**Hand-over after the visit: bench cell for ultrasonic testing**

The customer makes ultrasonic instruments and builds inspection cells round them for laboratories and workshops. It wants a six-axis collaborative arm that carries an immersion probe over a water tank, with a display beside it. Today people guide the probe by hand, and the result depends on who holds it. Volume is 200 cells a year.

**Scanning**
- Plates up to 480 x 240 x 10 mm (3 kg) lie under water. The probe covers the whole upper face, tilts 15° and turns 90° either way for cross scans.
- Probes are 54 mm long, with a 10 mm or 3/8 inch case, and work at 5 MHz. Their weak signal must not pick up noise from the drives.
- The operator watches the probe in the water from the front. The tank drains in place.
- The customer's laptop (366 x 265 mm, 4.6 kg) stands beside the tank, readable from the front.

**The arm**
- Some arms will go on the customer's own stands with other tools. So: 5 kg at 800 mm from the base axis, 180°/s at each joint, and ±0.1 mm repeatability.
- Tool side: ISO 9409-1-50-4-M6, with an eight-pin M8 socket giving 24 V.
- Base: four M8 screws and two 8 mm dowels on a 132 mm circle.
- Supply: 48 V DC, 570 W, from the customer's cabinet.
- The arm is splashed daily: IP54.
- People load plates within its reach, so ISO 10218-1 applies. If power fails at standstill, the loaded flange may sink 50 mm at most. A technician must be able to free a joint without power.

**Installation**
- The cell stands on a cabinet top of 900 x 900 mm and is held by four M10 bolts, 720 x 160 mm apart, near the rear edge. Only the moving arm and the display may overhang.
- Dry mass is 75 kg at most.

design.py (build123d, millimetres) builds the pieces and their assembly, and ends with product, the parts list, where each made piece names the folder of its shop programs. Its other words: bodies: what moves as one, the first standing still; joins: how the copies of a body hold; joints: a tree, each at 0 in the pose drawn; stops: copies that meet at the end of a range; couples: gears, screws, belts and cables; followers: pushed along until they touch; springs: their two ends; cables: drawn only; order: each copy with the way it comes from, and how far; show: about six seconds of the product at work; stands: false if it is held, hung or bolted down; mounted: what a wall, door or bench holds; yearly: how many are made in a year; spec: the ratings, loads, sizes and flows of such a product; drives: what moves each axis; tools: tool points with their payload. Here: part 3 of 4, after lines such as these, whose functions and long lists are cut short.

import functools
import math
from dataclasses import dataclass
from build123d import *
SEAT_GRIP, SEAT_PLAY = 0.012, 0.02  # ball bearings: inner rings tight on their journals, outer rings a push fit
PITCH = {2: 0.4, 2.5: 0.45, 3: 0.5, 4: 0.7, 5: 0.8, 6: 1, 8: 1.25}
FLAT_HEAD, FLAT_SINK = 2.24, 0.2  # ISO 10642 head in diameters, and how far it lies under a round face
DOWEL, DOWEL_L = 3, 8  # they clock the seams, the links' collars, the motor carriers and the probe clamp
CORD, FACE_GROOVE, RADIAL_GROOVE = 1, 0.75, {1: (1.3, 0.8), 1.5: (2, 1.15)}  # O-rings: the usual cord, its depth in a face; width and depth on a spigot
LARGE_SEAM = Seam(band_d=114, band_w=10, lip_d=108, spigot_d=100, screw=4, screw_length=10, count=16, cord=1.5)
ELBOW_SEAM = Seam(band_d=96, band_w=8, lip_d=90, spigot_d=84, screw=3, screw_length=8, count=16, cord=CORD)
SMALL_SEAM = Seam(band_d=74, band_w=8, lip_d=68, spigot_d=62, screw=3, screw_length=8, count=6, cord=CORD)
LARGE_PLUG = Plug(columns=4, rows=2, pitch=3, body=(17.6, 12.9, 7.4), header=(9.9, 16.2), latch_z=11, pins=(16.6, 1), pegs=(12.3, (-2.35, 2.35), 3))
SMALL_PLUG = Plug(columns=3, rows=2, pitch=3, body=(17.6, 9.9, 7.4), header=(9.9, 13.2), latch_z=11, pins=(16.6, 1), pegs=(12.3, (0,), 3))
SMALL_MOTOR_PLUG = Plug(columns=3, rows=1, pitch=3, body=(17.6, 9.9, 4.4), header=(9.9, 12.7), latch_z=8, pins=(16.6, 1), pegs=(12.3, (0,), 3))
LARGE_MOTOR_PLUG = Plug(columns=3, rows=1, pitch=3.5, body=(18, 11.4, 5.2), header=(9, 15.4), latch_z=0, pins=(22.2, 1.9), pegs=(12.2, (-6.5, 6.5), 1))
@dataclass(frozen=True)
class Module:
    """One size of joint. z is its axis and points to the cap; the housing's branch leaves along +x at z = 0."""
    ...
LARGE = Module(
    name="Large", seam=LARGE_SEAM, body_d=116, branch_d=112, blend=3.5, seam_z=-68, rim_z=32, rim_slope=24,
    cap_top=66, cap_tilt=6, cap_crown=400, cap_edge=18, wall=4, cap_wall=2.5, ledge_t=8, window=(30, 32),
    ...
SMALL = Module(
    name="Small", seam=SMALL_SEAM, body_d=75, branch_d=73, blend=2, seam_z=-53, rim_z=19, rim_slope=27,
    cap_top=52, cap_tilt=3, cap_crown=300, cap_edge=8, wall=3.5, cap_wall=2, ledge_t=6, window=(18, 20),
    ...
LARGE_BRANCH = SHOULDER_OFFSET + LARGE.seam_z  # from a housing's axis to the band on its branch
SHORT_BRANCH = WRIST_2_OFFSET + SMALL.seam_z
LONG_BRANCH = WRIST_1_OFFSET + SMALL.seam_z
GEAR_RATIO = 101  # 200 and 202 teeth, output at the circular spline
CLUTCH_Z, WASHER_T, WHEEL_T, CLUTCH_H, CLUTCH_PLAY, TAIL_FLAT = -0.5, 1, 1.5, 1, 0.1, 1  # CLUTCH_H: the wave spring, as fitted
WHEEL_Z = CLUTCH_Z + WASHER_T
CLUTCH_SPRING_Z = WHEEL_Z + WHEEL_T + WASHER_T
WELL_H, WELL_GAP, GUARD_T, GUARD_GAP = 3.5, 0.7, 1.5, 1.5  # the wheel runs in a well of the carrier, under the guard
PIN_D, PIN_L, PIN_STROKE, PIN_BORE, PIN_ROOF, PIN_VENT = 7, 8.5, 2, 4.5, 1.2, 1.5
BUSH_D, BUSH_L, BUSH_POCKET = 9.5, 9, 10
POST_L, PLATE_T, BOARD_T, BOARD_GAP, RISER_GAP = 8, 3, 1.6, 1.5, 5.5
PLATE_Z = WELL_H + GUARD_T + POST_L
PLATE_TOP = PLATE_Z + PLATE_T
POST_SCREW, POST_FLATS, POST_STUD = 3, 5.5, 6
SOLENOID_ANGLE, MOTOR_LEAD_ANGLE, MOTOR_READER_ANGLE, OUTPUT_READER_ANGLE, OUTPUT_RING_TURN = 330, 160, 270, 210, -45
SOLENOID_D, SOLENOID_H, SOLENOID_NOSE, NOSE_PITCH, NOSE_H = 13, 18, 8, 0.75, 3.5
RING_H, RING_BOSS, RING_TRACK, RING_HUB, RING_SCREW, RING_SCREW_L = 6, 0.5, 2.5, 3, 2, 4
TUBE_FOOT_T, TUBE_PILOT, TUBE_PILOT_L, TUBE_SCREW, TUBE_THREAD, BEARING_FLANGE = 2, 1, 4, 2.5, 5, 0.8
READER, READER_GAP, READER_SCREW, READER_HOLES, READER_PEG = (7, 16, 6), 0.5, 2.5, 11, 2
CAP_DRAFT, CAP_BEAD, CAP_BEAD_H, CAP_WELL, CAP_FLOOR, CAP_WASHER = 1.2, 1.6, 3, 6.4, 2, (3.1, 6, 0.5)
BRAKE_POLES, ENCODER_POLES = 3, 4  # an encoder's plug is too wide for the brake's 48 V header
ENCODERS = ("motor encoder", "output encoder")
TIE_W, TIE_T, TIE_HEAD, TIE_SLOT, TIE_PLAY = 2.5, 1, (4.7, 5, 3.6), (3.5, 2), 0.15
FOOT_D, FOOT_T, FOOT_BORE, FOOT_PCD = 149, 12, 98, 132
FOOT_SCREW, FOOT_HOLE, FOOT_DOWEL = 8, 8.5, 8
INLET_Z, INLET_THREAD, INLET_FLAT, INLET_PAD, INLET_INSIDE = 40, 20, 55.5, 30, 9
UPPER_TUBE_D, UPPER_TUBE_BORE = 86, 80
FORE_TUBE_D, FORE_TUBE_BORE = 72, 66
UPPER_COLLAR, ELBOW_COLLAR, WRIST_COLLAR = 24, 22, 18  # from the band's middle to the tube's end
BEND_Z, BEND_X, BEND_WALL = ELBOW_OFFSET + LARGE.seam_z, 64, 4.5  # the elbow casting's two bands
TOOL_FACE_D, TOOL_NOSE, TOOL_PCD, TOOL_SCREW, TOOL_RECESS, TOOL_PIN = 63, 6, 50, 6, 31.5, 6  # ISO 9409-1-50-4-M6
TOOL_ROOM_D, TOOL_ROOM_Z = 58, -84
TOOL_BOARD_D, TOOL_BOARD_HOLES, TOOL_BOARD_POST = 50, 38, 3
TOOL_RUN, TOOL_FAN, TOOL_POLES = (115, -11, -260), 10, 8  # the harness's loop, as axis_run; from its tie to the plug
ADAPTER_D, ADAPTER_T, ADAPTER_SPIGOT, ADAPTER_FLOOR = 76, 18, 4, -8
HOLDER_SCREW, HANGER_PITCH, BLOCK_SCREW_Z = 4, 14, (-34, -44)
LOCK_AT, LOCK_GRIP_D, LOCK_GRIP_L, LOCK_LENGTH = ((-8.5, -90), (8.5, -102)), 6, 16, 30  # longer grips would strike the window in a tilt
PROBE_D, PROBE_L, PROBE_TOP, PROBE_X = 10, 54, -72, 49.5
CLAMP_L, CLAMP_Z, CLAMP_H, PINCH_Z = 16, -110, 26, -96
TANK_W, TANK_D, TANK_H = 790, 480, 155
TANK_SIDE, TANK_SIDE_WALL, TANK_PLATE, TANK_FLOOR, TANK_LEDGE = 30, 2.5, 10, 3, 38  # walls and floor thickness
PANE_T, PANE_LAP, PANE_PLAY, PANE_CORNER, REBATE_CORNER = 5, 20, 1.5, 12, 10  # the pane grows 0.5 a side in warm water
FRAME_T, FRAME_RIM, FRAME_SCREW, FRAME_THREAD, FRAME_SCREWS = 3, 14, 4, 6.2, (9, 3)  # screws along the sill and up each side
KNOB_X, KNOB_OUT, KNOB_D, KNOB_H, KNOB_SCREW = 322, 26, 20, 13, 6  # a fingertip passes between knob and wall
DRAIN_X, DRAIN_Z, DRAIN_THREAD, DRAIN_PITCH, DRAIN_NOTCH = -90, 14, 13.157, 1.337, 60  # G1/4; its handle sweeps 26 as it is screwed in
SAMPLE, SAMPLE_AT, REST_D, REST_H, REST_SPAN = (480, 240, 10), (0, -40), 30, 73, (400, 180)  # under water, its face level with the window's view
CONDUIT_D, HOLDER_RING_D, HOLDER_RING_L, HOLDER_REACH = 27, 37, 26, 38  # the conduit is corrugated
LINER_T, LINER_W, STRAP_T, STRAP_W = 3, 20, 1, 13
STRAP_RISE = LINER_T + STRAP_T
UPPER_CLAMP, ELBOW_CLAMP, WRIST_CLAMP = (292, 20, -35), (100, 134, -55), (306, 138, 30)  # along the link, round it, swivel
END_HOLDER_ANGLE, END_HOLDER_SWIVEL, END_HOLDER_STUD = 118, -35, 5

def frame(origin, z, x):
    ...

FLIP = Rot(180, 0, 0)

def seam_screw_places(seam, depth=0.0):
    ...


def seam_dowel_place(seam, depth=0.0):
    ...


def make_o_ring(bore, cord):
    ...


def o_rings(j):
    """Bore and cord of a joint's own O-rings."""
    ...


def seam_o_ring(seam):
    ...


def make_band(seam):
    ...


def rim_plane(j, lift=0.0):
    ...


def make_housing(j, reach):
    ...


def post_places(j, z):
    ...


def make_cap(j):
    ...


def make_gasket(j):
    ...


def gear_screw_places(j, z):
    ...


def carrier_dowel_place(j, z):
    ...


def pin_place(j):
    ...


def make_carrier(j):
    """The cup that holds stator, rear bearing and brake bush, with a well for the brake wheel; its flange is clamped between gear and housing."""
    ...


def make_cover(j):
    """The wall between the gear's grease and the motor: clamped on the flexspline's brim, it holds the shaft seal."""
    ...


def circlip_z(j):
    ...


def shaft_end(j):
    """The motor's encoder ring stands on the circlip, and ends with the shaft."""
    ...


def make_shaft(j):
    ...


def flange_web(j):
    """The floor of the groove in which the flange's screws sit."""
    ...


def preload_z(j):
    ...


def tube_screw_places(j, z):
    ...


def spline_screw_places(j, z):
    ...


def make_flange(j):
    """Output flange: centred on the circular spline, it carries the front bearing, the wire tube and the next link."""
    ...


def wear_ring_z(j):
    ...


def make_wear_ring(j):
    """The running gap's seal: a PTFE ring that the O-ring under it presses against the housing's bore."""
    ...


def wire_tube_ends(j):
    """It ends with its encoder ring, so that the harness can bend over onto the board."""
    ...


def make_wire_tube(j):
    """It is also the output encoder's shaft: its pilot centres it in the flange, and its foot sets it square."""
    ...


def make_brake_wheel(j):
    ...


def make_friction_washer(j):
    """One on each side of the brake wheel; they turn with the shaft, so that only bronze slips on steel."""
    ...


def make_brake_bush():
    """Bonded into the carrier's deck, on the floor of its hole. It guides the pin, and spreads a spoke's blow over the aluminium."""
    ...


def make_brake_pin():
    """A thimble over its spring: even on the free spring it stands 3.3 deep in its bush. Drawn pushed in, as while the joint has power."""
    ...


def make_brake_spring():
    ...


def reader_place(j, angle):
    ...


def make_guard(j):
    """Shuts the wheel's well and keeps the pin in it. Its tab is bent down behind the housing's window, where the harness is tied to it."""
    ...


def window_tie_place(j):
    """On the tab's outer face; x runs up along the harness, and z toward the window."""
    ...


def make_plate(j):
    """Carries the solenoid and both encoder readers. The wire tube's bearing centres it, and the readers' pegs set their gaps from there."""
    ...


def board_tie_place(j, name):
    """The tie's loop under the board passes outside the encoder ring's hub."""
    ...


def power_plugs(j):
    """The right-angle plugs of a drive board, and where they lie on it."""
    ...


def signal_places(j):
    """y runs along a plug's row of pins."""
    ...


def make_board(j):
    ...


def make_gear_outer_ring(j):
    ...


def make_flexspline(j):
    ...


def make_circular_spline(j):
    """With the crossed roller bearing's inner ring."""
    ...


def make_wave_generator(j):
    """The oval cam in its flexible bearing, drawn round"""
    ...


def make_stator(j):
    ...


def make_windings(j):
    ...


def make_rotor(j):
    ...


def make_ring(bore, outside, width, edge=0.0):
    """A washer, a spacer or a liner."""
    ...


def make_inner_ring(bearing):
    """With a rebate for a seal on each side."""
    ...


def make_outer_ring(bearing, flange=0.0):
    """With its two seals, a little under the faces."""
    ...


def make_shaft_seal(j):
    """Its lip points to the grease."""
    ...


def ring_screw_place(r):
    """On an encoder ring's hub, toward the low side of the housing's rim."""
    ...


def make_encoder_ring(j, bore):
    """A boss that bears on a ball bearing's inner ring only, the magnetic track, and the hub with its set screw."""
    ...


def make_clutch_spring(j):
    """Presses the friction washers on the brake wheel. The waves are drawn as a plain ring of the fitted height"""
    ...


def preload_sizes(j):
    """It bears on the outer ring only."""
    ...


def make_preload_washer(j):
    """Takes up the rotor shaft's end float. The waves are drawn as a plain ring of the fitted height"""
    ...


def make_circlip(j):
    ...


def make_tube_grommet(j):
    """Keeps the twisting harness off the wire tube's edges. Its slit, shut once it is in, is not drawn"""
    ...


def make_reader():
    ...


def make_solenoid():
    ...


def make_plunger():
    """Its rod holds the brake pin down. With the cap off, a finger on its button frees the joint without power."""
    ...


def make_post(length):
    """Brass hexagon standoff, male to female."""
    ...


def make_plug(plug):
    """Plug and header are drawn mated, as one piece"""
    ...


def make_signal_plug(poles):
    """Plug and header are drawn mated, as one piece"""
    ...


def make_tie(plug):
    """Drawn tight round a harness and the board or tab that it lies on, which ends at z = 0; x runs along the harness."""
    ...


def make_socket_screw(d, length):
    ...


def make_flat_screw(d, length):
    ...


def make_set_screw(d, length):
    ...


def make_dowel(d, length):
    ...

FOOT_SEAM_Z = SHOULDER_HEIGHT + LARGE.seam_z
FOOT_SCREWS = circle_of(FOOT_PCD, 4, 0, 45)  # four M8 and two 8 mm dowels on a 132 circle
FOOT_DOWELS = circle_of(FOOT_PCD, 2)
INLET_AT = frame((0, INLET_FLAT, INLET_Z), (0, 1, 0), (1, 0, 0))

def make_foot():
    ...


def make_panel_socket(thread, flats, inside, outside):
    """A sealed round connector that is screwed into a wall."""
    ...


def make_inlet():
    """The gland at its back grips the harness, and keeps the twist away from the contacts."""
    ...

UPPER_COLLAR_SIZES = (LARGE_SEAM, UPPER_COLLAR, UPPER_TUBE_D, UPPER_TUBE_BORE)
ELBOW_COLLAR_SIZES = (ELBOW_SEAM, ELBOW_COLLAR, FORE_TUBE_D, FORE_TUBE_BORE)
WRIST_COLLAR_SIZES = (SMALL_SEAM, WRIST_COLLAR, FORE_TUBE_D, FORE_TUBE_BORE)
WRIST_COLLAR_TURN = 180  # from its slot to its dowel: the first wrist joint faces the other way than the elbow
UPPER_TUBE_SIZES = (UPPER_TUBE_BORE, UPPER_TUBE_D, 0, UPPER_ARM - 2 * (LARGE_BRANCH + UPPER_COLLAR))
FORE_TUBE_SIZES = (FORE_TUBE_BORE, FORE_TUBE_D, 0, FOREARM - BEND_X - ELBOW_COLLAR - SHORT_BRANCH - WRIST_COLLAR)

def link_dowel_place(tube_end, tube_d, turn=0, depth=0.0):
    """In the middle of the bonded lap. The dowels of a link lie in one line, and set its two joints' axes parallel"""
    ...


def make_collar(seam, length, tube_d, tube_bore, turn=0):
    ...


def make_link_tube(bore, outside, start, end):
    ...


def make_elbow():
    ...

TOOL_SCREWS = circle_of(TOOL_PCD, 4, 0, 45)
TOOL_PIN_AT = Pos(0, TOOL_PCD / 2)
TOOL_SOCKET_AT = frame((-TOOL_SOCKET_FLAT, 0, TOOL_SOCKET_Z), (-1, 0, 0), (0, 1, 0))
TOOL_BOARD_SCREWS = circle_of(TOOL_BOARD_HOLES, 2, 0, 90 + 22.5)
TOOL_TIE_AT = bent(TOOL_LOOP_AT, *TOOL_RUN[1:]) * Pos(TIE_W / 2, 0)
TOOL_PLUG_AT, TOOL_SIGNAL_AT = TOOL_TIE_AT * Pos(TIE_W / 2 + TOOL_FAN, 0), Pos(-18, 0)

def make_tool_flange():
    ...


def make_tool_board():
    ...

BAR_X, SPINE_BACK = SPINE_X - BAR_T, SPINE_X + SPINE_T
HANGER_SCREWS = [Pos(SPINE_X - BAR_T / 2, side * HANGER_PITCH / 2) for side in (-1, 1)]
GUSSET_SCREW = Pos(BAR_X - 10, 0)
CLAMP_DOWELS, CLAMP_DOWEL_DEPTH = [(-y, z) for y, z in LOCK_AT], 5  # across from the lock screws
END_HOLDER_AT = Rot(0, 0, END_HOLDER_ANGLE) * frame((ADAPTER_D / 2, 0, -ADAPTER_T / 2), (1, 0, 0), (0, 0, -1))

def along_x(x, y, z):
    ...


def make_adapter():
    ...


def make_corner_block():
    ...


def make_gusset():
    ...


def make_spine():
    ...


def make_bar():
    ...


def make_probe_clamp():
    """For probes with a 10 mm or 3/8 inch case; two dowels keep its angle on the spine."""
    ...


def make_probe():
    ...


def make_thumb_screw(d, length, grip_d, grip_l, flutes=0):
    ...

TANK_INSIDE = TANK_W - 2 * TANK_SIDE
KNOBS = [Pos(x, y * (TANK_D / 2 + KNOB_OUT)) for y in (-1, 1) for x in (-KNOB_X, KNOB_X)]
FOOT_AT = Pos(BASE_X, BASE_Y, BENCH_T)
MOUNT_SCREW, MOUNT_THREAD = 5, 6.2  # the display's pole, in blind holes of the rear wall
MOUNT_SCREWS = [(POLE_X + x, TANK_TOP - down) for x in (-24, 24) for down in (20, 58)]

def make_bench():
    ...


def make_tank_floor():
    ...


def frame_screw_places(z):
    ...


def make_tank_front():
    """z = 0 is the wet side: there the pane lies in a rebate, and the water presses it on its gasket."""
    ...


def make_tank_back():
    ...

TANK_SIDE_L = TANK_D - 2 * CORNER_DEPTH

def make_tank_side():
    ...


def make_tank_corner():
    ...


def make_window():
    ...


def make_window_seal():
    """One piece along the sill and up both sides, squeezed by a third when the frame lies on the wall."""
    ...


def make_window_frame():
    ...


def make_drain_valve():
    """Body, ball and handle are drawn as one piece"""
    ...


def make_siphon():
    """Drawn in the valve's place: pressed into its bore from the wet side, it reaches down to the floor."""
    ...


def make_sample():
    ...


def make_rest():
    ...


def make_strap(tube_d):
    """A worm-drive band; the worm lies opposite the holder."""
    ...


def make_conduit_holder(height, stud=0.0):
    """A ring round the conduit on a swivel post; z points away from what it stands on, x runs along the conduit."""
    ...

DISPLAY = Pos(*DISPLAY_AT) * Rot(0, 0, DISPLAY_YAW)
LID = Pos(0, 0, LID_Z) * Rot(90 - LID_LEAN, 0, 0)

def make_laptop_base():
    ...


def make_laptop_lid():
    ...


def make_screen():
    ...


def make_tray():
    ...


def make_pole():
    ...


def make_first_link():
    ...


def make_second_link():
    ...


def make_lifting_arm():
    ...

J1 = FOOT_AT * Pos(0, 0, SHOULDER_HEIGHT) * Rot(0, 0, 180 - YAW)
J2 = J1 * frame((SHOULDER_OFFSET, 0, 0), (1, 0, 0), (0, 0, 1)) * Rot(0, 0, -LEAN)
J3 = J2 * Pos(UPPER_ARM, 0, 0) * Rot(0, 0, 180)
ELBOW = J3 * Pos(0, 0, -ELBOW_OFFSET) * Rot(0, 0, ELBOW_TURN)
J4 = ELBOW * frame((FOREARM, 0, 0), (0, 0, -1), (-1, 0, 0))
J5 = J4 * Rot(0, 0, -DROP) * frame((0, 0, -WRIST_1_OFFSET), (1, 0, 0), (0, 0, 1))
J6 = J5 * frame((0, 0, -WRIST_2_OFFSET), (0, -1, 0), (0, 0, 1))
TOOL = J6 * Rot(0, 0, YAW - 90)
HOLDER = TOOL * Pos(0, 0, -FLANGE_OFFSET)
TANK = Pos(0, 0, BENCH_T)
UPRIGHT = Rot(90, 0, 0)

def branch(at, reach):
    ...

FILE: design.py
@dataclass(frozen=True)
class Joint:
    name: str
    module: Module
    at: Location  # the housing
    socket: Location  # the seam that its output flange enters
    housing: str
    housing_body: str
    output_body: str
    reach: float

    @property
    def out(self):
        return self.socket * Pos(0, 0, -self.module.seam_z)

    @property
    def deck(self):
        return self.at * Pos(0, 0, self.module.deck_z)

    @property
    def pin(self):
        return self.at * pin_place(self.module)

    @property
    def board(self):
        return self.at * Pos(0, 0, self.module.board_top)

    @property
    def outlet(self):
        """The elbow passes the supply on by its fused outlet, which takes a plug of the wrist's size."""
        return "wrist" if self.name == "elbow" else "axis"

    @property
    def ties(self):
        """At the window, and on the board beside the wire tube."""
        return [self.at * window_tie_place(self.module), self.board * board_tie_place(self.module, self.outlet)]

    @property
    def motor_ring(self):
        return self.at * Pos(0, 0, shaft_end(self.module)) * FLIP

    @property
    def output_ring(self):
        return self.deck * Pos(0, 0, PLATE_TOP + BEARING_FLANGE) * Rot(0, 0, OUTPUT_RING_TURN)


JOINTS = [
    Joint("base", LARGE, J1, FOOT_AT * Pos(0, 0, FOOT_SEAM_Z), "Large housing-1", "shoulder link", "frame", LARGE_BRANCH),
    Joint("shoulder", LARGE, J2, branch(J1, LARGE_BRANCH), "Large housing-2", "upper arm", "shoulder link", LARGE_BRANCH),
    Joint("elbow", LARGE, J3, ELBOW * Pos(0, 0, BEND_Z), "Large housing-3", "upper arm", "forearm", LARGE_BRANCH),
    Joint("wrist 1", SMALL, J4, branch(J5, LONG_BRANCH), "Wrist housing-1", "forearm", "first wrist link", SHORT_BRANCH),
    Joint("wrist 2", SMALL, J5, branch(J6, SHORT_BRANCH), "Long wrist housing-1", "first wrist link", "second wrist link", LONG_BRANCH),
    Joint("wrist 3", SMALL, J6, TOOL * Pos(0, 0, SMALL.seam_z), "Wrist housing-2", "second wrist link", "tool", SHORT_BRANCH),
]
BIG, WRIST = JOINTS[:3], JOINTS[3:]
UPPER_SEAMS = [branch(J2, LARGE_BRANCH), branch(J3, LARGE_BRANCH)]
FORE_SEAMS = [branch(ELBOW, BEND_X), branch(J4, SHORT_BRANCH)]
LARGE_SEAMS = [joint.socket for joint in BIG] + UPPER_SEAMS
SMALL_SEAMS = [joint.socket for joint in WRIST] + FORE_SEAMS[1:]
CLAMPS = [branch(link, along) * Rot(0, 0, round_it) for link, (along, round_it, _) in ((J2, UPPER_CLAMP), (ELBOW, ELBOW_CLAMP), (ELBOW, WRIST_CLAMP))]
CONDUIT_HOLDERS = [clamp * frame((d / 2 + STRAP_RISE, 0, 0), (1, 0, 0), (0, 0, 1)) * Rot(0, 0, sizes[2])
                   for clamp, d, sizes in zip(CLAMPS, (UPPER_TUBE_D, FORE_TUBE_D, FORE_TUBE_D), (UPPER_CLAMP, ELBOW_CLAMP, WRIST_CLAMP))]
END_HOLDER = HOLDER * END_HOLDER_AT * Rot(0, 0, END_HOLDER_SWIVEL)
HOLDER_HEIGHT, END_HOLDER_HEIGHT = HOLDER_REACH - STRAP_RISE, 24
TOOL_BOARD_Z = TOOL_ROOM_Z + TOOL_BOARD_POST
TOOL_BOARD_TOP = TOOL * Pos(0, 0, TOOL_BOARD_Z + BOARD_T)
LINK_DOWELS = [at * link_dowel_place(length, tube_d, turn, FLAT_SINK) for at, (_, length, tube_d, _), turn in
               zip(UPPER_SEAMS + FORE_SEAMS, (UPPER_COLLAR_SIZES, UPPER_COLLAR_SIZES, ELBOW_COLLAR_SIZES, WRIST_COLLAR_SIZES), (0, 0, 0, WRIST_COLLAR_TURN))]
TANK_FRONT = TANK * Pos(0, TANK_PLATE - TANK_D / 2, TANK_FLOOR) * UPRIGHT

# each seam: its size and number in that size, its place, the body that it is in, and the piece that has its socket
SEAMS = {joint.name: (joint.module.name, k % 3, joint.module.seam, joint.socket, joint.output_body, socket) for k, (joint, socket) in
         enumerate(zip(JOINTS, ("Foot-1", JOINTS[0].housing, "Elbow casting-1", JOINTS[4].housing, JOINTS[5].housing, "Tool flange-1")))} | {
    "upper arm foot": ("Large", 3, LARGE_SEAM, UPPER_SEAMS[0], "upper arm", JOINTS[1].housing), "upper arm head": ("Large", 4, LARGE_SEAM, UPPER_SEAMS[1], "upper arm", JOINTS[2].housing),
    "forearm foot": ("Elbow", 0, ELBOW_SEAM, FORE_SEAMS[0], "forearm", "Elbow casting-1"), "forearm head": ("Small", 3, SMALL_SEAM, FORE_SEAMS[1], "forearm", JOINTS[3].housing)}


def each(piece, places):
    return [place * piece for place in places]


def housed(joints, piece, z=0.0):
    return each(piece, [joint.at * Pos(0, 0, z) for joint in joints])


def on_output(joints, piece, z=0.0):
    return each(piece, [joint.out * Pos(0, 0, z) for joint in joints])


def posts(joints, piece, z):
    """Three to a joint, at a height above its deck."""
    return each(piece, [joint.deck * place for joint in joints for place in post_places(joint.module, z)])


def seam_screws(seam, seams):
    return each(make_flat_screw(seam.screw, seam.screw_length), [at * place for at in seams for place in seam_screw_places(seam, FLAT_SINK)])


def seam_rings(seam, seams):
    return each(make_o_ring(*seam_o_ring(seam)), [at * Pos(0, 0, seam.ring_z) for at in seams])


def gear_screws(joints, j):
    return each(make_socket_screw(j.seam.screw, j.gear_screw_length), [joint.at * place * FLIP for joint in joints for place in gear_screw_places(j, j.race_z)])


def spline_screws(joints, j):
    return each(make_socket_screw(j.seam.screw, j.spline_screw_length), [joint.out * place * FLIP for joint in joints for place in spline_screw_places(j, flange_web(j))])


def friction_washers(joints, j):
    return each(make_friction_washer(j), [joint.deck * Pos(0, 0, z) for joint in joints for z in (CLUTCH_Z, WHEEL_Z + WHEEL_T)])


def tube_grommets(joints, j):
    start, end = wire_tube_ends(j)
    return each(make_tube_grommet(j), [joint.out * place for joint in joints for place in (Pos(0, 0, start) * FLIP, Pos(0, 0, end))])


def tube_bearing_z(j):
    """Its flange lies on the mounting plate."""
    return j.deck_z + PLATE_TOP + BEARING_FLANGE - j.tube_bearing[2]


def tube_screws(joint):
    return [joint.out * place * FLIP for place in tube_screw_places(joint.module, wire_tube_ends(joint.module)[0])]


def ring_screws(joint):
    """The motor ring's screw bears on the shaft's flat, the output ring's on the wire tube."""
    j = joint.module
    return [ring * ring_screw_place(tip + RING_SCREW_L) for ring, tip in ((joint.motor_ring, j.tail_d / 2 - TAIL_FLAT), (joint.output_ring, (j.tube_d - SEAT_PLAY) / 2))]


def readers(joint):
    """The motor's reader hangs under the mounting plate, the output's stands on it."""
    return [joint.deck * Pos(0, 0, z) * reader_place(joint.module, angle) * way for z, angle, way in ((PLATE_Z, MOTOR_READER_ANGLE, FLIP), (PLATE_TOP, OUTPUT_READER_ANGLE, Pos()))]


def reader_screws(joint):
    return [reader * Pos(0, side * READER_HOLES / 2, -PLATE_T) * FLIP for reader in readers(joint) for side in (-1, 1)]


def plugs(joints, name):
    return [joint.board * power_plugs(joint.module)[name][1] for joint in joints]


def harness_plugs(joints):
    return [joint.board * power_plugs(joint.module)[name][1] for joint in joints for name in ("branch", joint.outlet)]


def ties(joints):
    return [place for joint in joints for place in joint.ties]


def gaskets(joints, j):
    return each(make_gasket(j), [joint.at * rim_plane(j).location for joint in joints])


def cap_wells(piece, z):
    """Three to a cap, at a height above their floors."""
    return each(piece, [joint.at * place for joint in JOINTS for place in post_places(joint.module, joint.module.boss_z + CAP_FLOOR + z)])


if __name__ == "__main__":
    assembly = Compound(children=[
        make_bench(),  # Bench plate-1
        FOOT_AT * make_foot(),  # Foot-1
        *each(make_dowel(FOOT_DOWEL, 20), [FOOT_AT * Pos(0, 0, -10) * place for place in FOOT_DOWELS]),  # Foot dowel
        *each(make_socket_screw(FOOT_SCREW, 22), [FOOT_AT * Pos(0, 0, FOOT_T) * place for place in FOOT_SCREWS]),  # Foot screw
        FOOT_AT * INLET_AT * make_inlet(),  # Base connector-1
        *housed(BIG, make_housing(LARGE, LARGE_BRANCH)),  # Large housing
        *housed(WRIST[::2], make_housing(SMALL, SHORT_BRANCH)),  # Wrist housing
        J5 * make_housing(SMALL, LONG_BRANCH),  # Long wrist housing-1
        *housed(BIG, make_cap(LARGE)),  # Large cap
        *housed(WRIST, make_cap(SMALL)),  # Small cap
        *gaskets(BIG, LARGE),  # Large cap gasket
        *gaskets(WRIST, SMALL),  # Small cap gasket
        *housed(BIG, make_carrier(LARGE)),  # Large motor carrier
        *housed(WRIST, make_carrier(SMALL)),  # Small motor carrier
        *each(make_dowel(DOWEL, DOWEL_L), [joint.at * carrier_dowel_place(joint.module, joint.module.carrier_z + FLAT_SINK) for joint in JOINTS]),  # Carrier dowel
        *housed(BIG, make_cover(LARGE)),  # Large gear cover
        *housed(WRIST, make_cover(SMALL)),  # Small gear cover
        *housed(BIG, make_shaft_seal(LARGE), LARGE.seal_z),  # Large shaft seal
        *housed(WRIST, make_shaft_seal(SMALL), SMALL.seal_z),  # Small shaft seal
        *housed(BIG, make_o_ring(*o_rings(LARGE)["brim"]), LARGE.cover_z + FACE_GROOVE / 2),  # Large brim O-ring
        *housed(WRIST, make_o_ring(*o_rings(SMALL)["brim"]), SMALL.cover_z + FACE_GROOVE / 2),  # Small brim O-ring
        *on_output(BIG, make_o_ring(*o_rings(LARGE)["spline"]), LARGE.spline_z - FACE_GROOVE / 2),  # Large spline O-ring
        *on_output(WRIST, make_o_ring(*o_rings(SMALL)["spline"]), SMALL.spline_z - FACE_GROOVE / 2),  # Small spline O-ring
        *housed(BIG, make_stator(LARGE)),  # Large stator
        *housed(WRIST, make_stator(SMALL)),  # Small stator
        *housed(BIG, make_windings(LARGE)),  # Large windings
        *housed(WRIST, make_windings(SMALL)),  # Small windings
        *housed(BIG, make_rotor(LARGE)),  # Large rotor
        *housed(WRIST, make_rotor(SMALL)),  # Small rotor
        *housed(BIG, make_shaft(LARGE)),  # Large rotor shaft
        *housed(WRIST, make_shaft(SMALL)),  # Small rotor shaft
        *housed(BIG, make_inner_ring(LARGE.rear_bearing), LARGE.bearing_z),  # Large rear bearing inner ring
        *housed(WRIST, make_inner_ring(SMALL.rear_bearing), SMALL.bearing_z),  # Small rear bearing inner ring
        *housed(BIG, make_outer_ring(LARGE.rear_bearing), LARGE.bearing_z),  # Large rear bearing outer ring
        *housed(WRIST, make_outer_ring(SMALL.rear_bearing), SMALL.bearing_z),  # Small rear bearing outer ring
        *housed(BIG, make_inner_ring(LARGE.front_bearing), LARGE.spline_z - LARGE.front_bearing[2]),  # Large front bearing inner ring
        *housed(WRIST, make_inner_ring(SMALL.front_bearing), SMALL.spline_z - SMALL.front_bearing[2]),  # Small front bearing inner ring
        *on_output(BIG, make_outer_ring(LARGE.front_bearing), LARGE.spline_z - LARGE.front_bearing[2]),  # Large front bearing outer ring
        *on_output(WRIST, make_outer_ring(SMALL.front_bearing), SMALL.spline_z - SMALL.front_bearing[2]),  # Small front bearing outer ring
        *on_output(BIG, make_preload_washer(LARGE), preload_z(LARGE)),  # Large preload washer
        *on_output(WRIST, make_preload_washer(SMALL), preload_z(SMALL)),  # Small preload washer
        *housed(BIG, make_gear_outer_ring(LARGE)),  # Large crossed roller outer ring
        *housed(WRIST, make_gear_outer_ring(SMALL)),  # Small crossed roller outer ring
        *housed(BIG, make_flexspline(LARGE)),  # Large flexspline
        *housed(WRIST, make_flexspline(SMALL)),  # Small flexspline
        *housed(BIG, make_wave_generator(LARGE)),  # Large wave generator
        *housed(WRIST, make_wave_generator(SMALL)),  # Small wave generator
        *on_output(BIG, make_circular_spline(LARGE)),  # Large circular spline
        *on_output(WRIST, make_circular_spline(SMALL)),  # Small circular spline
        *gear_screws(BIG, LARGE),  # Large gear screw
        *gear_screws(WRIST, SMALL),  # Small gear screw
        *on_output(BIG, make_flange(LARGE)),  # Large output flange
        *on_output(WRIST, make_flange(SMALL)),  # Small output flange
        *spline_screws(BIG, LARGE),  # Large flange screw
        *spline_screws(WRIST, SMALL),  # Small flange screw
        *on_output(BIG, make_wear_ring(LARGE)),  # Large wear ring
        *on_output(WRIST, make_wear_ring(SMALL)),  # Small wear ring
        *on_output(BIG, make_o_ring(*o_rings(LARGE)["wear"]), wear_ring_z(LARGE)),  # Large wear O-ring
        *on_output(WRIST, make_o_ring(*o_rings(SMALL)["wear"]), wear_ring_z(SMALL)),  # Small wear O-ring
        *on_output(BIG, make_wire_tube(LARGE)),  # Large wire tube
        *on_output(WRIST, make_wire_tube(SMALL)),  # Small wire tube
        *each(make_socket_screw(TUBE_SCREW, 6), [place for joint in JOINTS for place in tube_screws(joint)]),  # Tube screw
        *tube_grommets(BIG, LARGE),  # Large tube grommet
        *tube_grommets(WRIST, SMALL),  # Small tube grommet
        *friction_washers(BIG, LARGE),  # Large friction washer
        *friction_washers(WRIST, SMALL),  # Small friction washer
        *housed(BIG, make_brake_wheel(LARGE), LARGE.deck_z + WHEEL_Z),  # Large brake wheel
        *housed(WRIST, make_brake_wheel(SMALL), SMALL.deck_z + WHEEL_Z),  # Small brake wheel
        *housed(BIG, make_clutch_spring(LARGE), LARGE.deck_z + CLUTCH_SPRING_Z),  # Large clutch spring
        *housed(WRIST, make_clutch_spring(SMALL), SMALL.deck_z + CLUTCH_SPRING_Z),  # Small clutch spring
        *housed(BIG, make_circlip(LARGE), circlip_z(LARGE)),  # Large circlip
        *housed(WRIST, make_circlip(SMALL), circlip_z(SMALL)),  # Small circlip
        *each(make_encoder_ring(LARGE, LARGE.tail_d), [joint.motor_ring for joint in BIG]),  # Large motor encoder ring
        *each(make_encoder_ring(SMALL, SMALL.tail_d), [joint.motor_ring for joint in WRIST]),  # Small motor encoder ring
        *each(make_encoder_ring(LARGE, LARGE.tube_d), [joint.output_ring for joint in BIG]),  # Large output encoder ring
        *each(make_encoder_ring(SMALL, SMALL.tube_d), [joint.output_ring for joint in WRIST]),  # Small output encoder ring
        *each(make_set_screw(RING_SCREW, RING_SCREW_L), [place for joint in JOINTS for place in ring_screws(joint)]),  # Ring screw
        *housed(BIG, make_guard(LARGE), LARGE.guard_z),  # Large brake guard
        *housed(WRIST, make_guard(SMALL), SMALL.guard_z),  # Small brake guard

        *housed(BIG, make_plate(LARGE), LARGE.deck_z + PLATE_Z),  # Large mounting plate
        *housed(WRIST, make_plate(SMALL), SMALL.deck_z + PLATE_Z),  # Small mounting plate
        *housed(BIG, make_inner_ring(LARGE.tube_bearing), tube_bearing_z(LARGE)),  # Large tube bearing inner ring
        *housed(WRIST, make_inner_ring(SMALL.tube_bearing), tube_bearing_z(SMALL)),  # Small tube bearing inner ring
        *housed(BIG, make_outer_ring(LARGE.tube_bearing, BEARING_FLANGE), tube_bearing_z(LARGE)),  # Large tube bearing outer ring
        *housed(WRIST, make_outer_ring(SMALL.tube_bearing, BEARING_FLANGE), tube_bearing_z(SMALL)),  # Small tube bearing outer ring
        *housed(BIG, make_board(LARGE), LARGE.board_z),  # Large drive board
        *housed(WRIST, make_board(SMALL), SMALL.board_z),  # Small drive board
        *each(make_plug(LARGE_PLUG), harness_plugs(BIG)[:-1]),  # Large harness plug
        *each(make_plug(SMALL_PLUG), harness_plugs(WRIST) + harness_plugs(BIG)[-1:]),  # Small harness plug
        *each(make_tie(LARGE_PLUG), ties(BIG)[:-1]),  # Large harness tie
        *each(make_tie(SMALL_PLUG), ties(WRIST) + ties(BIG)[-1:] + [TOOL_BOARD_TOP * TOOL_TIE_AT]),  # Small harness tie
        *each(make_plug(LARGE_MOTOR_PLUG), plugs(BIG, "motor")),  # Large motor plug
        *each(make_plug(SMALL_MOTOR_PLUG), plugs(WRIST, "motor")),  # Small motor plug
        *each(make_band(LARGE_SEAM), LARGE_SEAMS),  # Large band
        *each(make_band(SMALL_SEAM), SMALL_SEAMS),  # Small band
        *seam_screws(LARGE_SEAM, LARGE_SEAMS),  # Large seam screw
        *seam_screws(SMALL_SEAM, SMALL_SEAMS),  # Small seam screw
        *seam_rings(LARGE_SEAM, LARGE_SEAMS),  # Large seam O-ring
        *seam_rings(SMALL_SEAM, SMALL_SEAMS),  # Small seam O-ring
        *each(make_dowel(DOWEL, DOWEL_L), [at * seam_dowel_place(seam, FLAT_SINK) * FLIP for _, _, seam, at, _, _ in SEAMS.values()]),  # Seam dowel
        *posts(JOINTS, make_post(POST_L), WELL_H + GUARD_T),  # Plate post
        *posts(JOINTS, make_post(POST_L), PLATE_TOP),  # Board post
        *posts(JOINTS, make_post(POST_L), PLATE_TOP + POST_L + BOARD_T),  # Cap post
        *cap_wells(make_ring(*CAP_WASHER), 0),  # Cap washer
        *cap_wells(make_socket_screw(POST_SCREW, 8), CAP_WASHER[2]),  # Cap screw
        *each(make_solenoid(), [joint.pin for joint in JOINTS]),  # Brake solenoid
        *each(make_plunger(), [joint.pin for joint in JOINTS]),  # Brake plunger
        *each(make_brake_bush(), [joint.pin for joint in JOINTS]),  # Brake bush
        *each(make_brake_pin(), [joint.pin for joint in JOINTS]),  # Brake pin
        *each(make_brake_spring(), [joint.pin * Pos(0, 0, -BUSH_L) for joint in JOINTS]),  # Brake spring
        *each(make_reader(), [readers(joint)[0] for joint in JOINTS]),  # Motor encoder reader
        *each(make_reader(), [readers(joint)[1] for joint in JOINTS]),  # Output encoder reader
        *each(make_socket_screw(READER_SCREW, 8), [place for joint in JOINTS for place in reader_screws(joint)]),  # Reader screw
        *each(make_signal_plug(BRAKE_POLES), [joint.board * signal_places(joint.module)["brake"] for joint in JOINTS]),  # Brake plug
        *each(make_signal_plug(ENCODER_POLES), [joint.board * signal_places(joint.module)[name] for joint in JOINTS for name in ENCODERS]),  # Signal plug
        *each(make_collar(*UPPER_COLLAR_SIZES), UPPER_SEAMS),  # Upper arm collar
        branch(J2, LARGE_BRANCH + UPPER_COLLAR) * make_link_tube(*UPPER_TUBE_SIZES),  # Upper arm tube-1
        ELBOW * make_elbow(),  # Elbow casting-1
        FORE_SEAMS[0] * make_band(ELBOW_SEAM),  # Elbow band-1
        *seam_screws(ELBOW_SEAM, FORE_SEAMS[:1]),  # Elbow seam screw
        *seam_rings(ELBOW_SEAM, FORE_SEAMS[:1]),  # Elbow seam O-ring
        FORE_SEAMS[0] * make_collar(*ELBOW_COLLAR_SIZES),  # Elbow collar-1
        branch(ELBOW, BEND_X + ELBOW_COLLAR) * make_link_tube(*FORE_TUBE_SIZES),  # Forearm tube-1
        FORE_SEAMS[1] * make_collar(*WRIST_COLLAR_SIZES, WRIST_COLLAR_TURN),  # Wrist collar-1
        *each(make_dowel(DOWEL, DOWEL_L), [place * FLIP for place in LINK_DOWELS]),  # Link dowel
        TOOL * make_tool_flange(),  # Tool flange-1
        TOOL * TOOL_SOCKET_AT * make_panel_socket(8, 10, 7, 7),  # Tool socket-1
        *each(make_ring(3.2, 6, TOOL_BOARD_POST), [TOOL * Pos(0, 0, TOOL_ROOM_Z) * place for place in TOOL_BOARD_SCREWS]),  # Tool board spacer
        TOOL * Pos(0, 0, TOOL_BOARD_Z) * make_tool_board(),  # Tool board-1
        TOOL_BOARD_TOP * TOOL_PLUG_AT * make_plug(SMALL_PLUG),  # Tool harness plug-1
        TOOL_BOARD_TOP * TOOL_SIGNAL_AT * make_signal_plug(TOOL_POLES),  # Tool signal plug-1
        *each(make_socket_screw(POST_SCREW, 8), [TOOL_BOARD_TOP * place for place in TOOL_BOARD_SCREWS]),  # Tool board screw
        HOLDER * make_adapter(),  # Holder adapter-1
        HOLDER * Pos(0, 0, -10) * TOOL_PIN_AT * make_dowel(TOOL_PIN, 16),  # Holder dowel-1
        *each(make_socket_screw(TOOL_SCREW, 16), [HOLDER * Pos(0, 0, ADAPTER_FLOOR) * place * FLIP for place in TOOL_SCREWS]),  # Holder screw
        HOLDER * make_corner_block(),  # Corner block-1
        HOLDER * make_gusset(),  # Gusset-1
        *each(make_socket_screw(HOLDER_SCREW, 16), [HOLDER * Pos(0, 0, ADAPTER_FLOOR - 2) * place for place in (*HANGER_SCREWS, GUSSET_SCREW)]),  # Hanger screw
        HOLDER * make_spine(),  # Spine-1
        *each(make_flat_screw(HOLDER_SCREW, 20), [HOLDER * along_x(SPINE_BACK, 0, z) for z in BLOCK_SCREW_Z]),  # Spine screw
        HOLDER * make_bar(),  # Pressure bar-1
        HOLDER * make_probe_clamp(),  # Probe clamp-1
        *each(make_dowel(DOWEL, DOWEL_L), [HOLDER * along_x(SPINE_BACK + CLAMP_DOWEL_DEPTH - DOWEL_L, y, z) for y, z in CLAMP_DOWELS]),  # Clamp dowel
        *each(make_thumb_screw(HOLDER_SCREW, LOCK_LENGTH, LOCK_GRIP_D, LOCK_GRIP_L), [HOLDER * along_x(BAR_X, y, z) * FLIP for y, z in LOCK_AT]),  # Lock screw
        HOLDER * Pos(PROBE_X, 0, PROBE_TOP) * make_probe(),  # Probe-1
        HOLDER * along_x(PROBE_X + PROBE_D / 2 + 6, 0, PINCH_Z) * make_thumb_screw(3, 6, 10, 3, 12),  # Pinch screw-1
        CLAMPS[0] * Pos(0, 0, -LINER_W / 2) * make_ring(UPPER_TUBE_D, UPPER_TUBE_D + 2 * LINER_T, LINER_W),  # Upper clamp liner-1
        *each(make_ring(FORE_TUBE_D, FORE_TUBE_D + 2 * LINER_T, LINER_W), [clamp * Pos(0, 0, -LINER_W / 2) for clamp in CLAMPS[1:]]),  # Forearm clamp liner
        CLAMPS[0] * make_strap(UPPER_TUBE_D),  # Upper clamp strap-1
        *each(make_strap(FORE_TUBE_D), CLAMPS[1:]),  # Forearm clamp strap
        CONDUIT_HOLDERS[0] * make_conduit_holder(HOLDER_HEIGHT),  # Upper conduit holder-1
        *each(make_conduit_holder(HOLDER_HEIGHT), CONDUIT_HOLDERS[1:]),  # Forearm conduit holder
        END_HOLDER * make_conduit_holder(END_HOLDER_HEIGHT, END_HOLDER_STUD),  # Conduit end holder-1
        TANK * make_tank_floor(),  # Tank floor-1
        TANK_FRONT * make_tank_front(),  # Tank front-1
        TANK * Pos(0, TANK_D / 2, TANK_FLOOR) * UPRIGHT * make_tank_back(),  # Tank back-1
        *each(make_tank_side(), [TANK * Pos(x * (TANK_W - TANK_SIDE) / 2, 0, TANK_FLOOR + TANK_H / 2) * UPRIGHT for x in (-1, 1)]),  # Tank side
        *each(make_tank_corner(), [TANK * frame((x * TANK_INSIDE / 2, y * TANK_SIDE_L / 2, TANK_FLOOR + TANK_H / 2), (0, 0, x * y), (x, 0, 0)) for x in (-1, 1) for y in (-1, 1)]),  # Tank corner
        TANK_FRONT * Pos(0, 0, PANE_T) * make_window_seal(),  # Window seal-1
        TANK_FRONT * make_window(),  # Window-1
        TANK_FRONT * Pos(0, 0, -FRAME_T) * make_window_frame(),  # Window frame-1
        *each(make_socket_screw(FRAME_SCREW, 8), [TANK_FRONT * place * FLIP for place in frame_screw_places(-FRAME_T)]),  # Window screw
        *each(make_thumb_screw(KNOB_SCREW, 12, KNOB_D, KNOB_H, 12), [TANK * Pos(0, 0, TANK_FLOOR) * place for place in KNOBS]),  # Tank knob
        TANK * frame((DRAIN_X, TANK_D / 2, DRAIN_Z), (0, 1, 0), (-1, 0, 0)) * make_drain_valve(),  # Drain valve-1
        TANK * frame((DRAIN_X, TANK_D / 2, DRAIN_Z), (0, 1, 0), (-1, 0, 0)) * make_siphon(),  # Siphon-1
        *each(make_rest(), [TANK * Pos(SAMPLE_AT[0] + x * REST_SPAN[0] / 2, SAMPLE_AT[1] + y * REST_SPAN[1] / 2, TANK_FLOOR) for x in (-1, 1) for y in (-1, 1)]),  # Sample rest
        TANK * Pos(*SAMPLE_AT, TANK_FLOOR + REST_H) * make_sample(),  # Sample plate-1
        make_pole(),  # Display pole-1
        *each(make_socket_screw(MOUNT_SCREW, 10), [TANK * frame((x, TANK_D / 2 + 5, z), (0, 1, 0), (1, 0, 0)) for x, z in MOUNT_SCREWS]),  # Pole screw
        make_first_link(),  # Display first link-1
        make_second_link(),  # Display second link-1
        make_lifting_arm(),  # Display lifting arm-1
        DISPLAY * make_tray(),  # Display tray-1
        DISPLAY * make_laptop_base(),  # Laptop base-1
        DISPLAY * LID * make_laptop_lid(),  # Laptop lid-1
        DISPLAY * LID * make_screen(),  # Laptop screen-1
    ])


# ================================================================ the product
def point(at, x=0.0, y=0.0, z=0.0):
    return [round(v, 3) for v in (at * Pos(x, y, z)).position]


def way(at, x=0.0, y=0.0, z=0.0):
    return [round(v, 6) for v in ((at * Pos(x, y, z)).position - at.position).normalized()]


def numbered(piece, count, skip=0):
    return [f"{piece}-{skip + k + 1}" for k in range(count)]


def sized(k, piece, count=1):
    """Joint k's copies of a piece that comes in both sizes."""
    return numbered(f"{JOINTS[k].module.name} {piece}", count, k % 3 * count)


def shared(k, piece, count=1):
    return numbered(piece, count, k * count)


def made(name, material, finish, **more):
    return {name: {"folder": name.lower().replace(" ", "_"), "material": material, "finish": finish, **more}}


def bought(name, what, material, finish, grams, **more):
    return {name: {"bought": what, "material": material, "finish": finish, "grams": grams, **more}}


def thread(male, d, start, end, pitch=None):
    return {"male": male, "d": d, "pitch": pitch or PITCH[d], "from": list(start), "to": list(end)}


def stud(d, length, pitch=None):
    return {"threads": [thread(True, d, (0, 0, 0), (0, 0, -length), pitch)]}


def post_piece(name, length):
    threads = [thread(True, POST_SCREW, (0, 0, 0), (0, 0, -POST_STUD)), thread(False, POST_SCREW, (0, 0, length), (0, 0, max(2, length - 8)))]
    return bought(name, f"brass board spacer M3 x {length} with a 6 mm stud, hexagon 5.5", "brass", "brass", round(0.19 * length + 0.2, 1), threads=threads)


GREY, ORANGE, TANK_GREY, BRIGHT = "#8c8c8a paint", "#f5841f plastic", "#b4b9b9 paint", "aluminium"
ALUMINIUM, CASTING = "aluminium 6061-T6", "aluminium A356"
SHEET = "aluminium 5052-H32"
# A joint's rated torque is the lower of what its motor gives through the gear, less the drag of shaft seal and wear ring, and what the gear bears on average; its peak is set in the drive.
#   Large: (1.6 - 0.05) N m x 101 x 0.8 - 2 = 123 against 140, so 120; 150 takes 18 A. Small: (0.25 - 0.02) N m x 101 x 0.65 - 0.8 = 14.3 against 14, so 14; 28 takes 5.7 A.
# The brake wheel slips between its dry bronze washers at 2 x 0.3 x 200 N x 16.6 mm = 2 N m (small: 45 N, 9.6 mm, 0.26 N m). With friction from 0.2 to 0.45 that is 1.3 to 3 N m (0.18 to 0.4):
#   more than the 1.1 (0.1) that the stretched arm and its payload put on the rotor, and 305 (40) N m at the gear, under its momentary limit.
# At the full 3030 rpm a large wheel brings 0.09 J to the pin (small: 0.023 J). With the clutch at its tightest behind it, spoke and hub give 0.2 to 0.5 mm, at 1100 to 650 N,
#   and reach 1200 MPa (small: 530 N, 750 MPa); the steel springs back from 1440. The raised pin is guided over 5.8 mm, and its bush presses the carrier with under 100 MPa.
CATALOGUE = {
    LARGE: dict(rated=120, peak=150, gear="87 N m at 2000 rpm, 140 average, 204 peak, 369 momentary", clutch="4 waves, 0.5 thick, 2.1 high when free, 200 N",
                motor="frameless torque motor 85 x 15, bore 51, 48 V, 1.6 N m, 4.5 N m peak, 0.11 N m/A, 3100 rpm", motor_grams=(189, 180, 134),
                gear_grams=(570, 110, 560, 160), bearings=("6806", "6807", "F6704"), bearing_grams=(24, 29, 6), ring_grams=(18, 23),
                plug=("latching crimp plug with right-angle header, 2 x 4 poles, 3.0 pitch, 13 A a pole", 4),
                motor_plug=("keyed plug with right-angle header MR30, 3 poles, 3.5 pitch, 15 A, 30 A peak", 3)),
    SMALL: dict(rated=14, peak=28, gear="10 N m at 2000 rpm, 14 average, 36 peak, 70 momentary", clutch="3 waves, 0.25 thick, 2.1 high when free, 45 N",
                motor="frameless torque motor 50 x 8, bore 26, 48 V, 0.25 N m, 0.7 N m peak, 0.08 N m/A, 5000 rpm", motor_grams=(40, 43, 33),
                gear_grams=(165, 30, 165, 35), bearings=("6802", "6804", "F6700"), bearing_grams=(7, 18, 2), ring_grams=(8, 10),
                plug=("latching crimp plug with right-angle header, 2 x 3 poles, 3.0 pitch, 13 A a pole", 3),
                motor_plug=("latching crimp plug with right-angle header, 3 poles, 3.0 pitch, 8.5 A", 2)),
}


def o_ring_piece(name, sizes):
    return {name: {"bought": "ORING {:g}x{:g}".format(*sizes), "material": "rubber NBR"}}


def plug_piece(name, what, grams):
    return bought(name, what, "PA66", "black plastic", grams)


def encoder_ring_piece(name, j, bore, grams):
    hole = thread(False, RING_SCREW, ring_screw_place(bore / 2 + RING_HUB).position, ring_screw_place(bore / 2).position)
    return bought(name, f"magnetic encoder ring {j.ring_d}, bore {bore}, absolute 18 bit, with set screw hub", "steel", "dark grey plastic", grams, threads=[hole])


def module_pieces(j):
    n, data, seam = j.name, CATALOGUE[j], j.seam
    gear = f"strain wave reducer, high-torque hat type {j.gear_size} with sealed crossed roller bearing, {GEAR_RATIO} to 1, {data['gear']}"
    spline_threads = [thread(False, seam.screw, place.position, place.position + (0, 0, j.spline_w)) for place in spline_screw_places(j, j.spline_z)]
    pieces = {
        **made(f"{n} cap", "PC-ABS", ORANGE), **made(f"{n} cap gasket", "foam", "black rubber"), **made(f"{n} band", "rubber NBR", "black rubber"),
        **made(f"{n} motor carrier", ALUMINIUM, BRIGHT), **made(f"{n} rotor shaft", "alloy steel 42CrMo4", "steel"), **made(f"{n} output flange", ALUMINIUM, BRIGHT),
        **made(f"{n} wear ring", "PTFE", "white plastic"), **made(f"{n} wire tube", ALUMINIUM, BRIGHT), **made(f"{n} brake wheel", "spring steel", "blackened steel"),
        **made(f"{n} mounting plate", ALUMINIUM, BRIGHT), **made(f"{n} drive board", "FR4", "green"),
        **made(f"{n} gear cover", ALUMINIUM, BRIGHT), **made(f"{n} friction washer", "phosphor bronze", "bronze"), **made(f"{n} brake guard", SHEET, BRIGHT),
        **bought(f"{n} stator", data["motor"], "laminated silicon steel", "steel", data["motor_grams"][0]),
        **bought(f"{n} windings", data["motor"], "copper, potted", "copper", data["motor_grams"][1]),
        **bought(f"{n} rotor", data["motor"], "steel ring with neodymium magnets", "nickel", data["motor_grams"][2]),
        **bought(f"{n} crossed roller outer ring", gear, "bearing steel", "bright steel", data["gear_grams"][0]),
        **bought(f"{n} flexspline", gear, "alloy steel", "grey steel", data["gear_grams"][1]),
        **bought(f"{n} circular spline", gear, "alloy steel", "bright steel", data["gear_grams"][2], threads=spline_threads),
        **bought(f"{n} wave generator", gear, "alloy steel", "bright steel", data["gear_grams"][3]),
        **bought(f"{n} clutch spring", f"wave spring {j.tail_d} x {j.clutch_d}, {data['clutch']} at {CLUTCH_H} high", "spring steel", "blackened steel", round(j.tail_d ** 2 / 640, 1), flexible=True),
        **bought(f"{n} preload washer", "wave washer for bearings {} x {}, 2 high when free".format(*preload_sizes(j)), "spring steel", "blackened steel", j.gear_size / 25, flexible=True),
        **bought(f"{n} circlip", f"external circlip DIN 471 {j.tail_d} x {j.circlip[2]}", "spring steel", "blackened steel", round(j.tail_d ** 2 / 270, 1), flexible=True),
        **encoder_ring_piece(f"{n} motor encoder ring", j, j.tail_d, data["ring_grams"][0]), **encoder_ring_piece(f"{n} output encoder ring", j, j.tube_d, data["ring_grams"][1]),
        **bought(f"{n} shaft seal", "rotary shaft seal {} x {} x {}, springless lip for grease, NBR".format(*j.seal), "rubber NBR", "black rubber", round(j.seal[0] / 9, 1)),
        **bought(f"{n} tube grommet", f"slit push-in end grommet for a tube of {j.tube_bore:g} mm bore", "TPE", "black rubber", round(j.tube_d / 80, 1)),
        **plug_piece(f"{n} harness plug", *data["plug"]), **plug_piece(f"{n} motor plug", *data["motor_plug"]),
        **bought(f"{n} harness tie", f"cable tie {TIE_W} x 100, heat-stabilised nylon, 80 N", "PA66", "white plastic", 0.3, flexible=True),
        **o_ring_piece(f"{n} seam O-ring", seam_o_ring(seam)),
        f"{n} gear screw": {"bought": f"ISO4762 M{seam.screw}x{j.gear_screw_length}"},
        f"{n} flange screw": {"bought": f"ISO4762 M{seam.screw}x{j.spline_screw_length}"},
        f"{n} seam screw": {"bought": f"ISO10642 M{seam.screw}x{seam.screw_length}"},
    }
    for place, sizes in o_rings(j).items():
        pieces |= o_ring_piece(f"{n} {place} O-ring", sizes)
    for side, number, sizes, grams in zip(("front", "rear", "tube"), data["bearings"], (j.front_bearing, j.rear_bearing, j.tube_bearing), data["bearing_grams"]):
        for ring, share in (("inner", 0.35), ("outer", 0.65)):
            pieces |= bought(f"{n} {side} bearing {ring} ring", "sealed ball bearing {}-2RS, {} x {} x {}".format(number, *sizes), "bearing steel", "bright steel", round(share * grams, 1))
    return pieces


# The board drives the solenoid's current, not its voltage: 0.65 A for 0.1 s, for which the coil needs 41 V at 100 C. Warm or cold, that is 845 ampere-turns, and 3.2 N at the start
#   of the stroke against the spring's 0.9, on the pin's axis. It holds on 0.13 A, with over 2 N against 1.4. The rotor first backs its spoke off the pin. The dip in the coil's
#   current tells that the plunger has closed, and the joint is only reported free once the rotor has turned a spoke past the pin.
# The spring lifts pin and plunger, 4.6 g, in 4 ms; at full speed the gap between two spokes lasts 5.5 or more.
SOLENOID = f"tubular push solenoid 12 V, 3 W, 48 ohm, 30 W for 0.1 s, {SOLENOID_D} x {SOLENOID_H}, stroke {PIN_STROKE}, with hand button"
SMALL_DOWEL = f"ISO2338 {DOWEL}x{DOWEL_L}"
DISPLAY_ARM, LAPTOP = "pole-mounted gas-spring arm with laptop tray, 9 kg", "rugged laptop 15 inch with ultrasonic instrument"
READER_THREADS = [thread(False, READER_SCREW, (0, y, 0), (0, y, READER[2])) for y in (-READER_HOLES / 2, READER_HOLES / 2)]
pieces = {
    **module_pieces(LARGE), **module_pieces(SMALL),
    **made("Large housing", CASTING, GREY), **made("Wrist housing", CASTING, GREY), **made("Long wrist housing", CASTING, GREY), **made("Elbow casting", CASTING, GREY),
    **made("Foot", ALUMINIUM, BRIGHT), **made("Upper arm collar", ALUMINIUM, BRIGHT), **made("Elbow collar", ALUMINIUM, BRIGHT), **made("Wrist collar", ALUMINIUM, BRIGHT),
    **made("Upper arm tube", ALUMINIUM, BRIGHT), **made("Forearm tube", ALUMINIUM, BRIGHT), **made("Elbow band", "rubber NBR", "black rubber"),
    **made("Tool flange", ALUMINIUM, BRIGHT), **made("Tool board", "FR4", "green"),
    **post_piece("Plate post", POST_L), **post_piece("Board post", POST_L), **post_piece("Cap post", POST_L), **o_ring_piece("Elbow seam O-ring", seam_o_ring(ELBOW_SEAM)),
    **bought("Brake solenoid", SOLENOID, "steel and copper", "zinc steel", 15, threads=[thread(True, SOLENOID_NOSE, (0, 0, PLATE_TOP), (0, 0, PLATE_TOP - NOSE_H), NOSE_PITCH)]),
    **bought("Brake plunger", SOLENOID, "steel", "bright steel", 3), **made("Brake pin", "alloy steel 42CrMo4", "bright steel"), **made("Brake spring", "spring steel", "steel"),
    **made("Brake bush", "bearing steel 100Cr6", "bright steel"),
    **bought("Motor encoder reader", "magnetic encoder reader, absolute 18 bit, 10000 rpm, 3.3 V", "zinc", "black plastic", 3, threads=READER_THREADS),
    **bought("Output encoder reader", "magnetic encoder reader, absolute 18 bit, 3.3 V", "zinc", "black plastic", 3, threads=READER_THREADS),
    **bought("Brake plug", "keyed wire-to-board plug with header, 3 poles, 1.25 pitch, 1 A", "PA66", "white plastic", 0.25),
    **bought("Signal plug", "keyed wire-to-board plug with header, 4 poles, 1.25 pitch, 1 A", "PA66", "white plastic", 0.3),
    **plug_piece("Tool harness plug", *CATALOGUE[SMALL]["plug"]),
    **bought("Tool signal plug", "keyed wire-to-board plug with header, 8 poles, 1.25 pitch, 1 A", "PA66", "white plastic", 0.6),
    **bought("Base connector", "circular connector M20, 48 V 25 A, brake supply and bus, earth contact on its shell, panel, with cable gland at its back", "brass", "nickel", 55,
             **stud(INLET_THREAD, INLET_INSIDE, 1.5)),
    **bought("Tool socket", "circular connector M8 A, 8 pins, panel, front mount, 30 V, 1.5 A", "brass", "nickel", 5, **stud(8, 7, 0.5)),
    **bought("Cap washer", "sealing washer M3, {} x {} x {}".format(*CAP_WASHER), "PA66", "black plastic", 0.02),
    **bought("Tool board spacer", "spacer sleeve 3.2 x 6 x 3", "brass", "brass", 0.5),
    "Foot screw": {"bought": "ISO4762 M8x22"}, "Foot dowel": {"bought": "ISO2338 8x20"}, "Elbow seam screw": {"bought": "ISO10642 M3x8"},
    "Cap screw": {"bought": "ISO4762 M3x8", "finish": "blackened steel"}, "Reader screw": {"bought": "ISO4762 M2.5x8"}, "Tool board screw": {"bought": "ISO4762 M3x8"},
    "Tube screw": {"bought": "ISO4762 M2.5x6"}, "Ring screw": {"bought": "ISO4026 M2x4"}, "Carrier dowel": {"bought": SMALL_DOWEL},
    **{f"{place} dowel": {"bought": SMALL_DOWEL, "material": "stainless steel"} for place in ("Seam", "Link", "Clamp")},
    **made("Holder adapter", ALUMINIUM, BRIGHT), **made("Corner block", ALUMINIUM, BRIGHT), **made("Gusset", ALUMINIUM, "#1b1b1d paint"),
    **made("Spine", ALUMINIUM, BRIGHT), **made("Pressure bar", ALUMINIUM, "#1b1b1d paint"), **made("Probe clamp", ALUMINIUM, BRIGHT),
    "Holder dowel": {"bought": "ISO2338 6x16"}, "Holder screw": {"bought": "ISO4762 M6x16", "material": "stainless steel"},
    "Hanger screw": {"bought": "ISO4762 M4x16", "material": "stainless steel"}, "Spine screw": {"bought": "ISO10642 M4x20", "material": "stainless steel"},
    **bought("Lock screw", "thumb screw M4 x 30 with a knurled grip 6 x 16", "stainless steel", "stainless steel", 6.5, **stud(HOLDER_SCREW, LOCK_LENGTH)),
    **bought("Pinch screw", "knurled thumb screw M3 x 6", "stainless steel", "stainless steel", 2, **stud(3, 6)),
    **bought("Probe", "ultrasonic immersion probe 5 MHz, case 10 x 54", "stainless steel", "grey steel", 22),
    **made("Bench plate", ALUMINIUM, TANK_GREY), **made("Tank floor", ALUMINIUM, TANK_GREY), **made("Tank front", ALUMINIUM, TANK_GREY), **made("Tank back", ALUMINIUM, TANK_GREY),
    **made("Tank side", "aluminium 6063-T6", TANK_GREY), **made("Tank corner", "aluminium 6063-T6", TANK_GREY),
    **made("Window", "acrylic", "clear"), **made("Window seal", "foam", "black rubber"), **made("Window frame", ALUMINIUM, TANK_GREY),
    "Window screw": {"bought": "ISO4762 M4x8", "material": "stainless steel"},
    **made("Siphon", "acetal (POM)", "white plastic"), **made("Sample rest", "acetal (POM)", "white plastic"), **bought("Sample plate", "the plate under test", "aluminium", BRIGHT, 3100, prop=True),
    **bought("Tank knob", "fluted knob 20 with stainless stud M6 x 12", "PA6", "black plastic", 8, **stud(KNOB_SCREW, 12)),
    **bought("Drain valve", "mini ball valve G1/4, male to female, T handle", "stainless steel", "stainless steel", 50, **stud(DRAIN_THREAD, 9, DRAIN_PITCH)),
    **bought("Display pole", DISPLAY_ARM, "steel", "black paint", 650), **bought("Display first link", DISPLAY_ARM, "aluminium", "black paint", 220),
    **bought("Display second link", DISPLAY_ARM, "aluminium", "black paint", 230), **bought("Display lifting arm", DISPLAY_ARM, "aluminium", "black paint", 700),
    **bought("Display tray", DISPLAY_ARM, "steel", "black paint", 1400), "Pole screw": {"bought": "ISO4762 M5x10", "material": "stainless steel"},
    **bought("Laptop base", LAPTOP, "magnesium", "#4d5440 paint", 3300), **bought("Laptop lid", LAPTOP, "magnesium", "#5c6158 paint", 1000),
    **bought("Laptop screen", LAPTOP, "glass", "white plastic", 300),
    **bought("Conduit end holder", f"conduit holder for {CONDUIT_D} mm, with stud M5", "PA6", "black plastic", 22, **stud(END_HOLDER_STUD, 7)),
}
for link, tube_d in (("Upper", UPPER_TUBE_D), ("Forearm", FORE_TUBE_D)):
    clamp = f"worm-drive strap clamp {tube_d} with liner and conduit holder"
    pieces |= bought(f"{link} clamp liner", clamp, "rubber", "black rubber", 18) | bought(f"{link} clamp strap", clamp, "stainless steel", "chrome", 32)
    pieces |= bought(f"{link} conduit holder", clamp, "PA6", "black plastic", 26)


# ---------------------------------------------------------------- what goes together, and how
def seam_copies(name):
    """Screws, band, O-ring and dowel."""
    size, k, seam, *_ = SEAMS[name]
    return (numbered(f"{size} seam screw", seam.count, k * seam.count), numbered(f"{size} band", 1, k), numbered(f"{size} seam O-ring", 1, k),
            numbered("Seam dowel", 1, list(SEAMS).index(name)))


def put(copies, at, z=-1, travel=40):
    """They come along the z axis of a place."""
    return {"put": copies, "from": way(at, z=z), "travel": travel}


def aside(name, steps, at, z=-1, travel=120):
    return [{"group": name, "steps": steps}, put([f"@{name}"], at, z, travel)]


def stretched(copies):
    return {"put": copies, "in_place": "opened"}


def tied(copies):
    return {"put": copies, "in_place": "tied"}


def seam_ring(name):
    return stretched(seam_copies(name)[2])


def socket_dowels(piece):
    """They are pressed into a piece's lips before a spigot enters."""
    return [put(seam_copies(name)[3], at * seam_dowel_place(seam), 1, 20) for name, (_, _, seam, at, _, socket) in SEAMS.items() if socket == piece]


def close_seam(name):
    """The band is slipped over the socket beforehand, and is only pulled into its rebate here"""
    _, _, seam, at, *_ = SEAMS[name]
    screws, band, *_ = seam_copies(name)
    return [put([screw], at * place, 1, 20) for screw, place in zip(screws, seam_screw_places(seam))] + [stretched(band)]
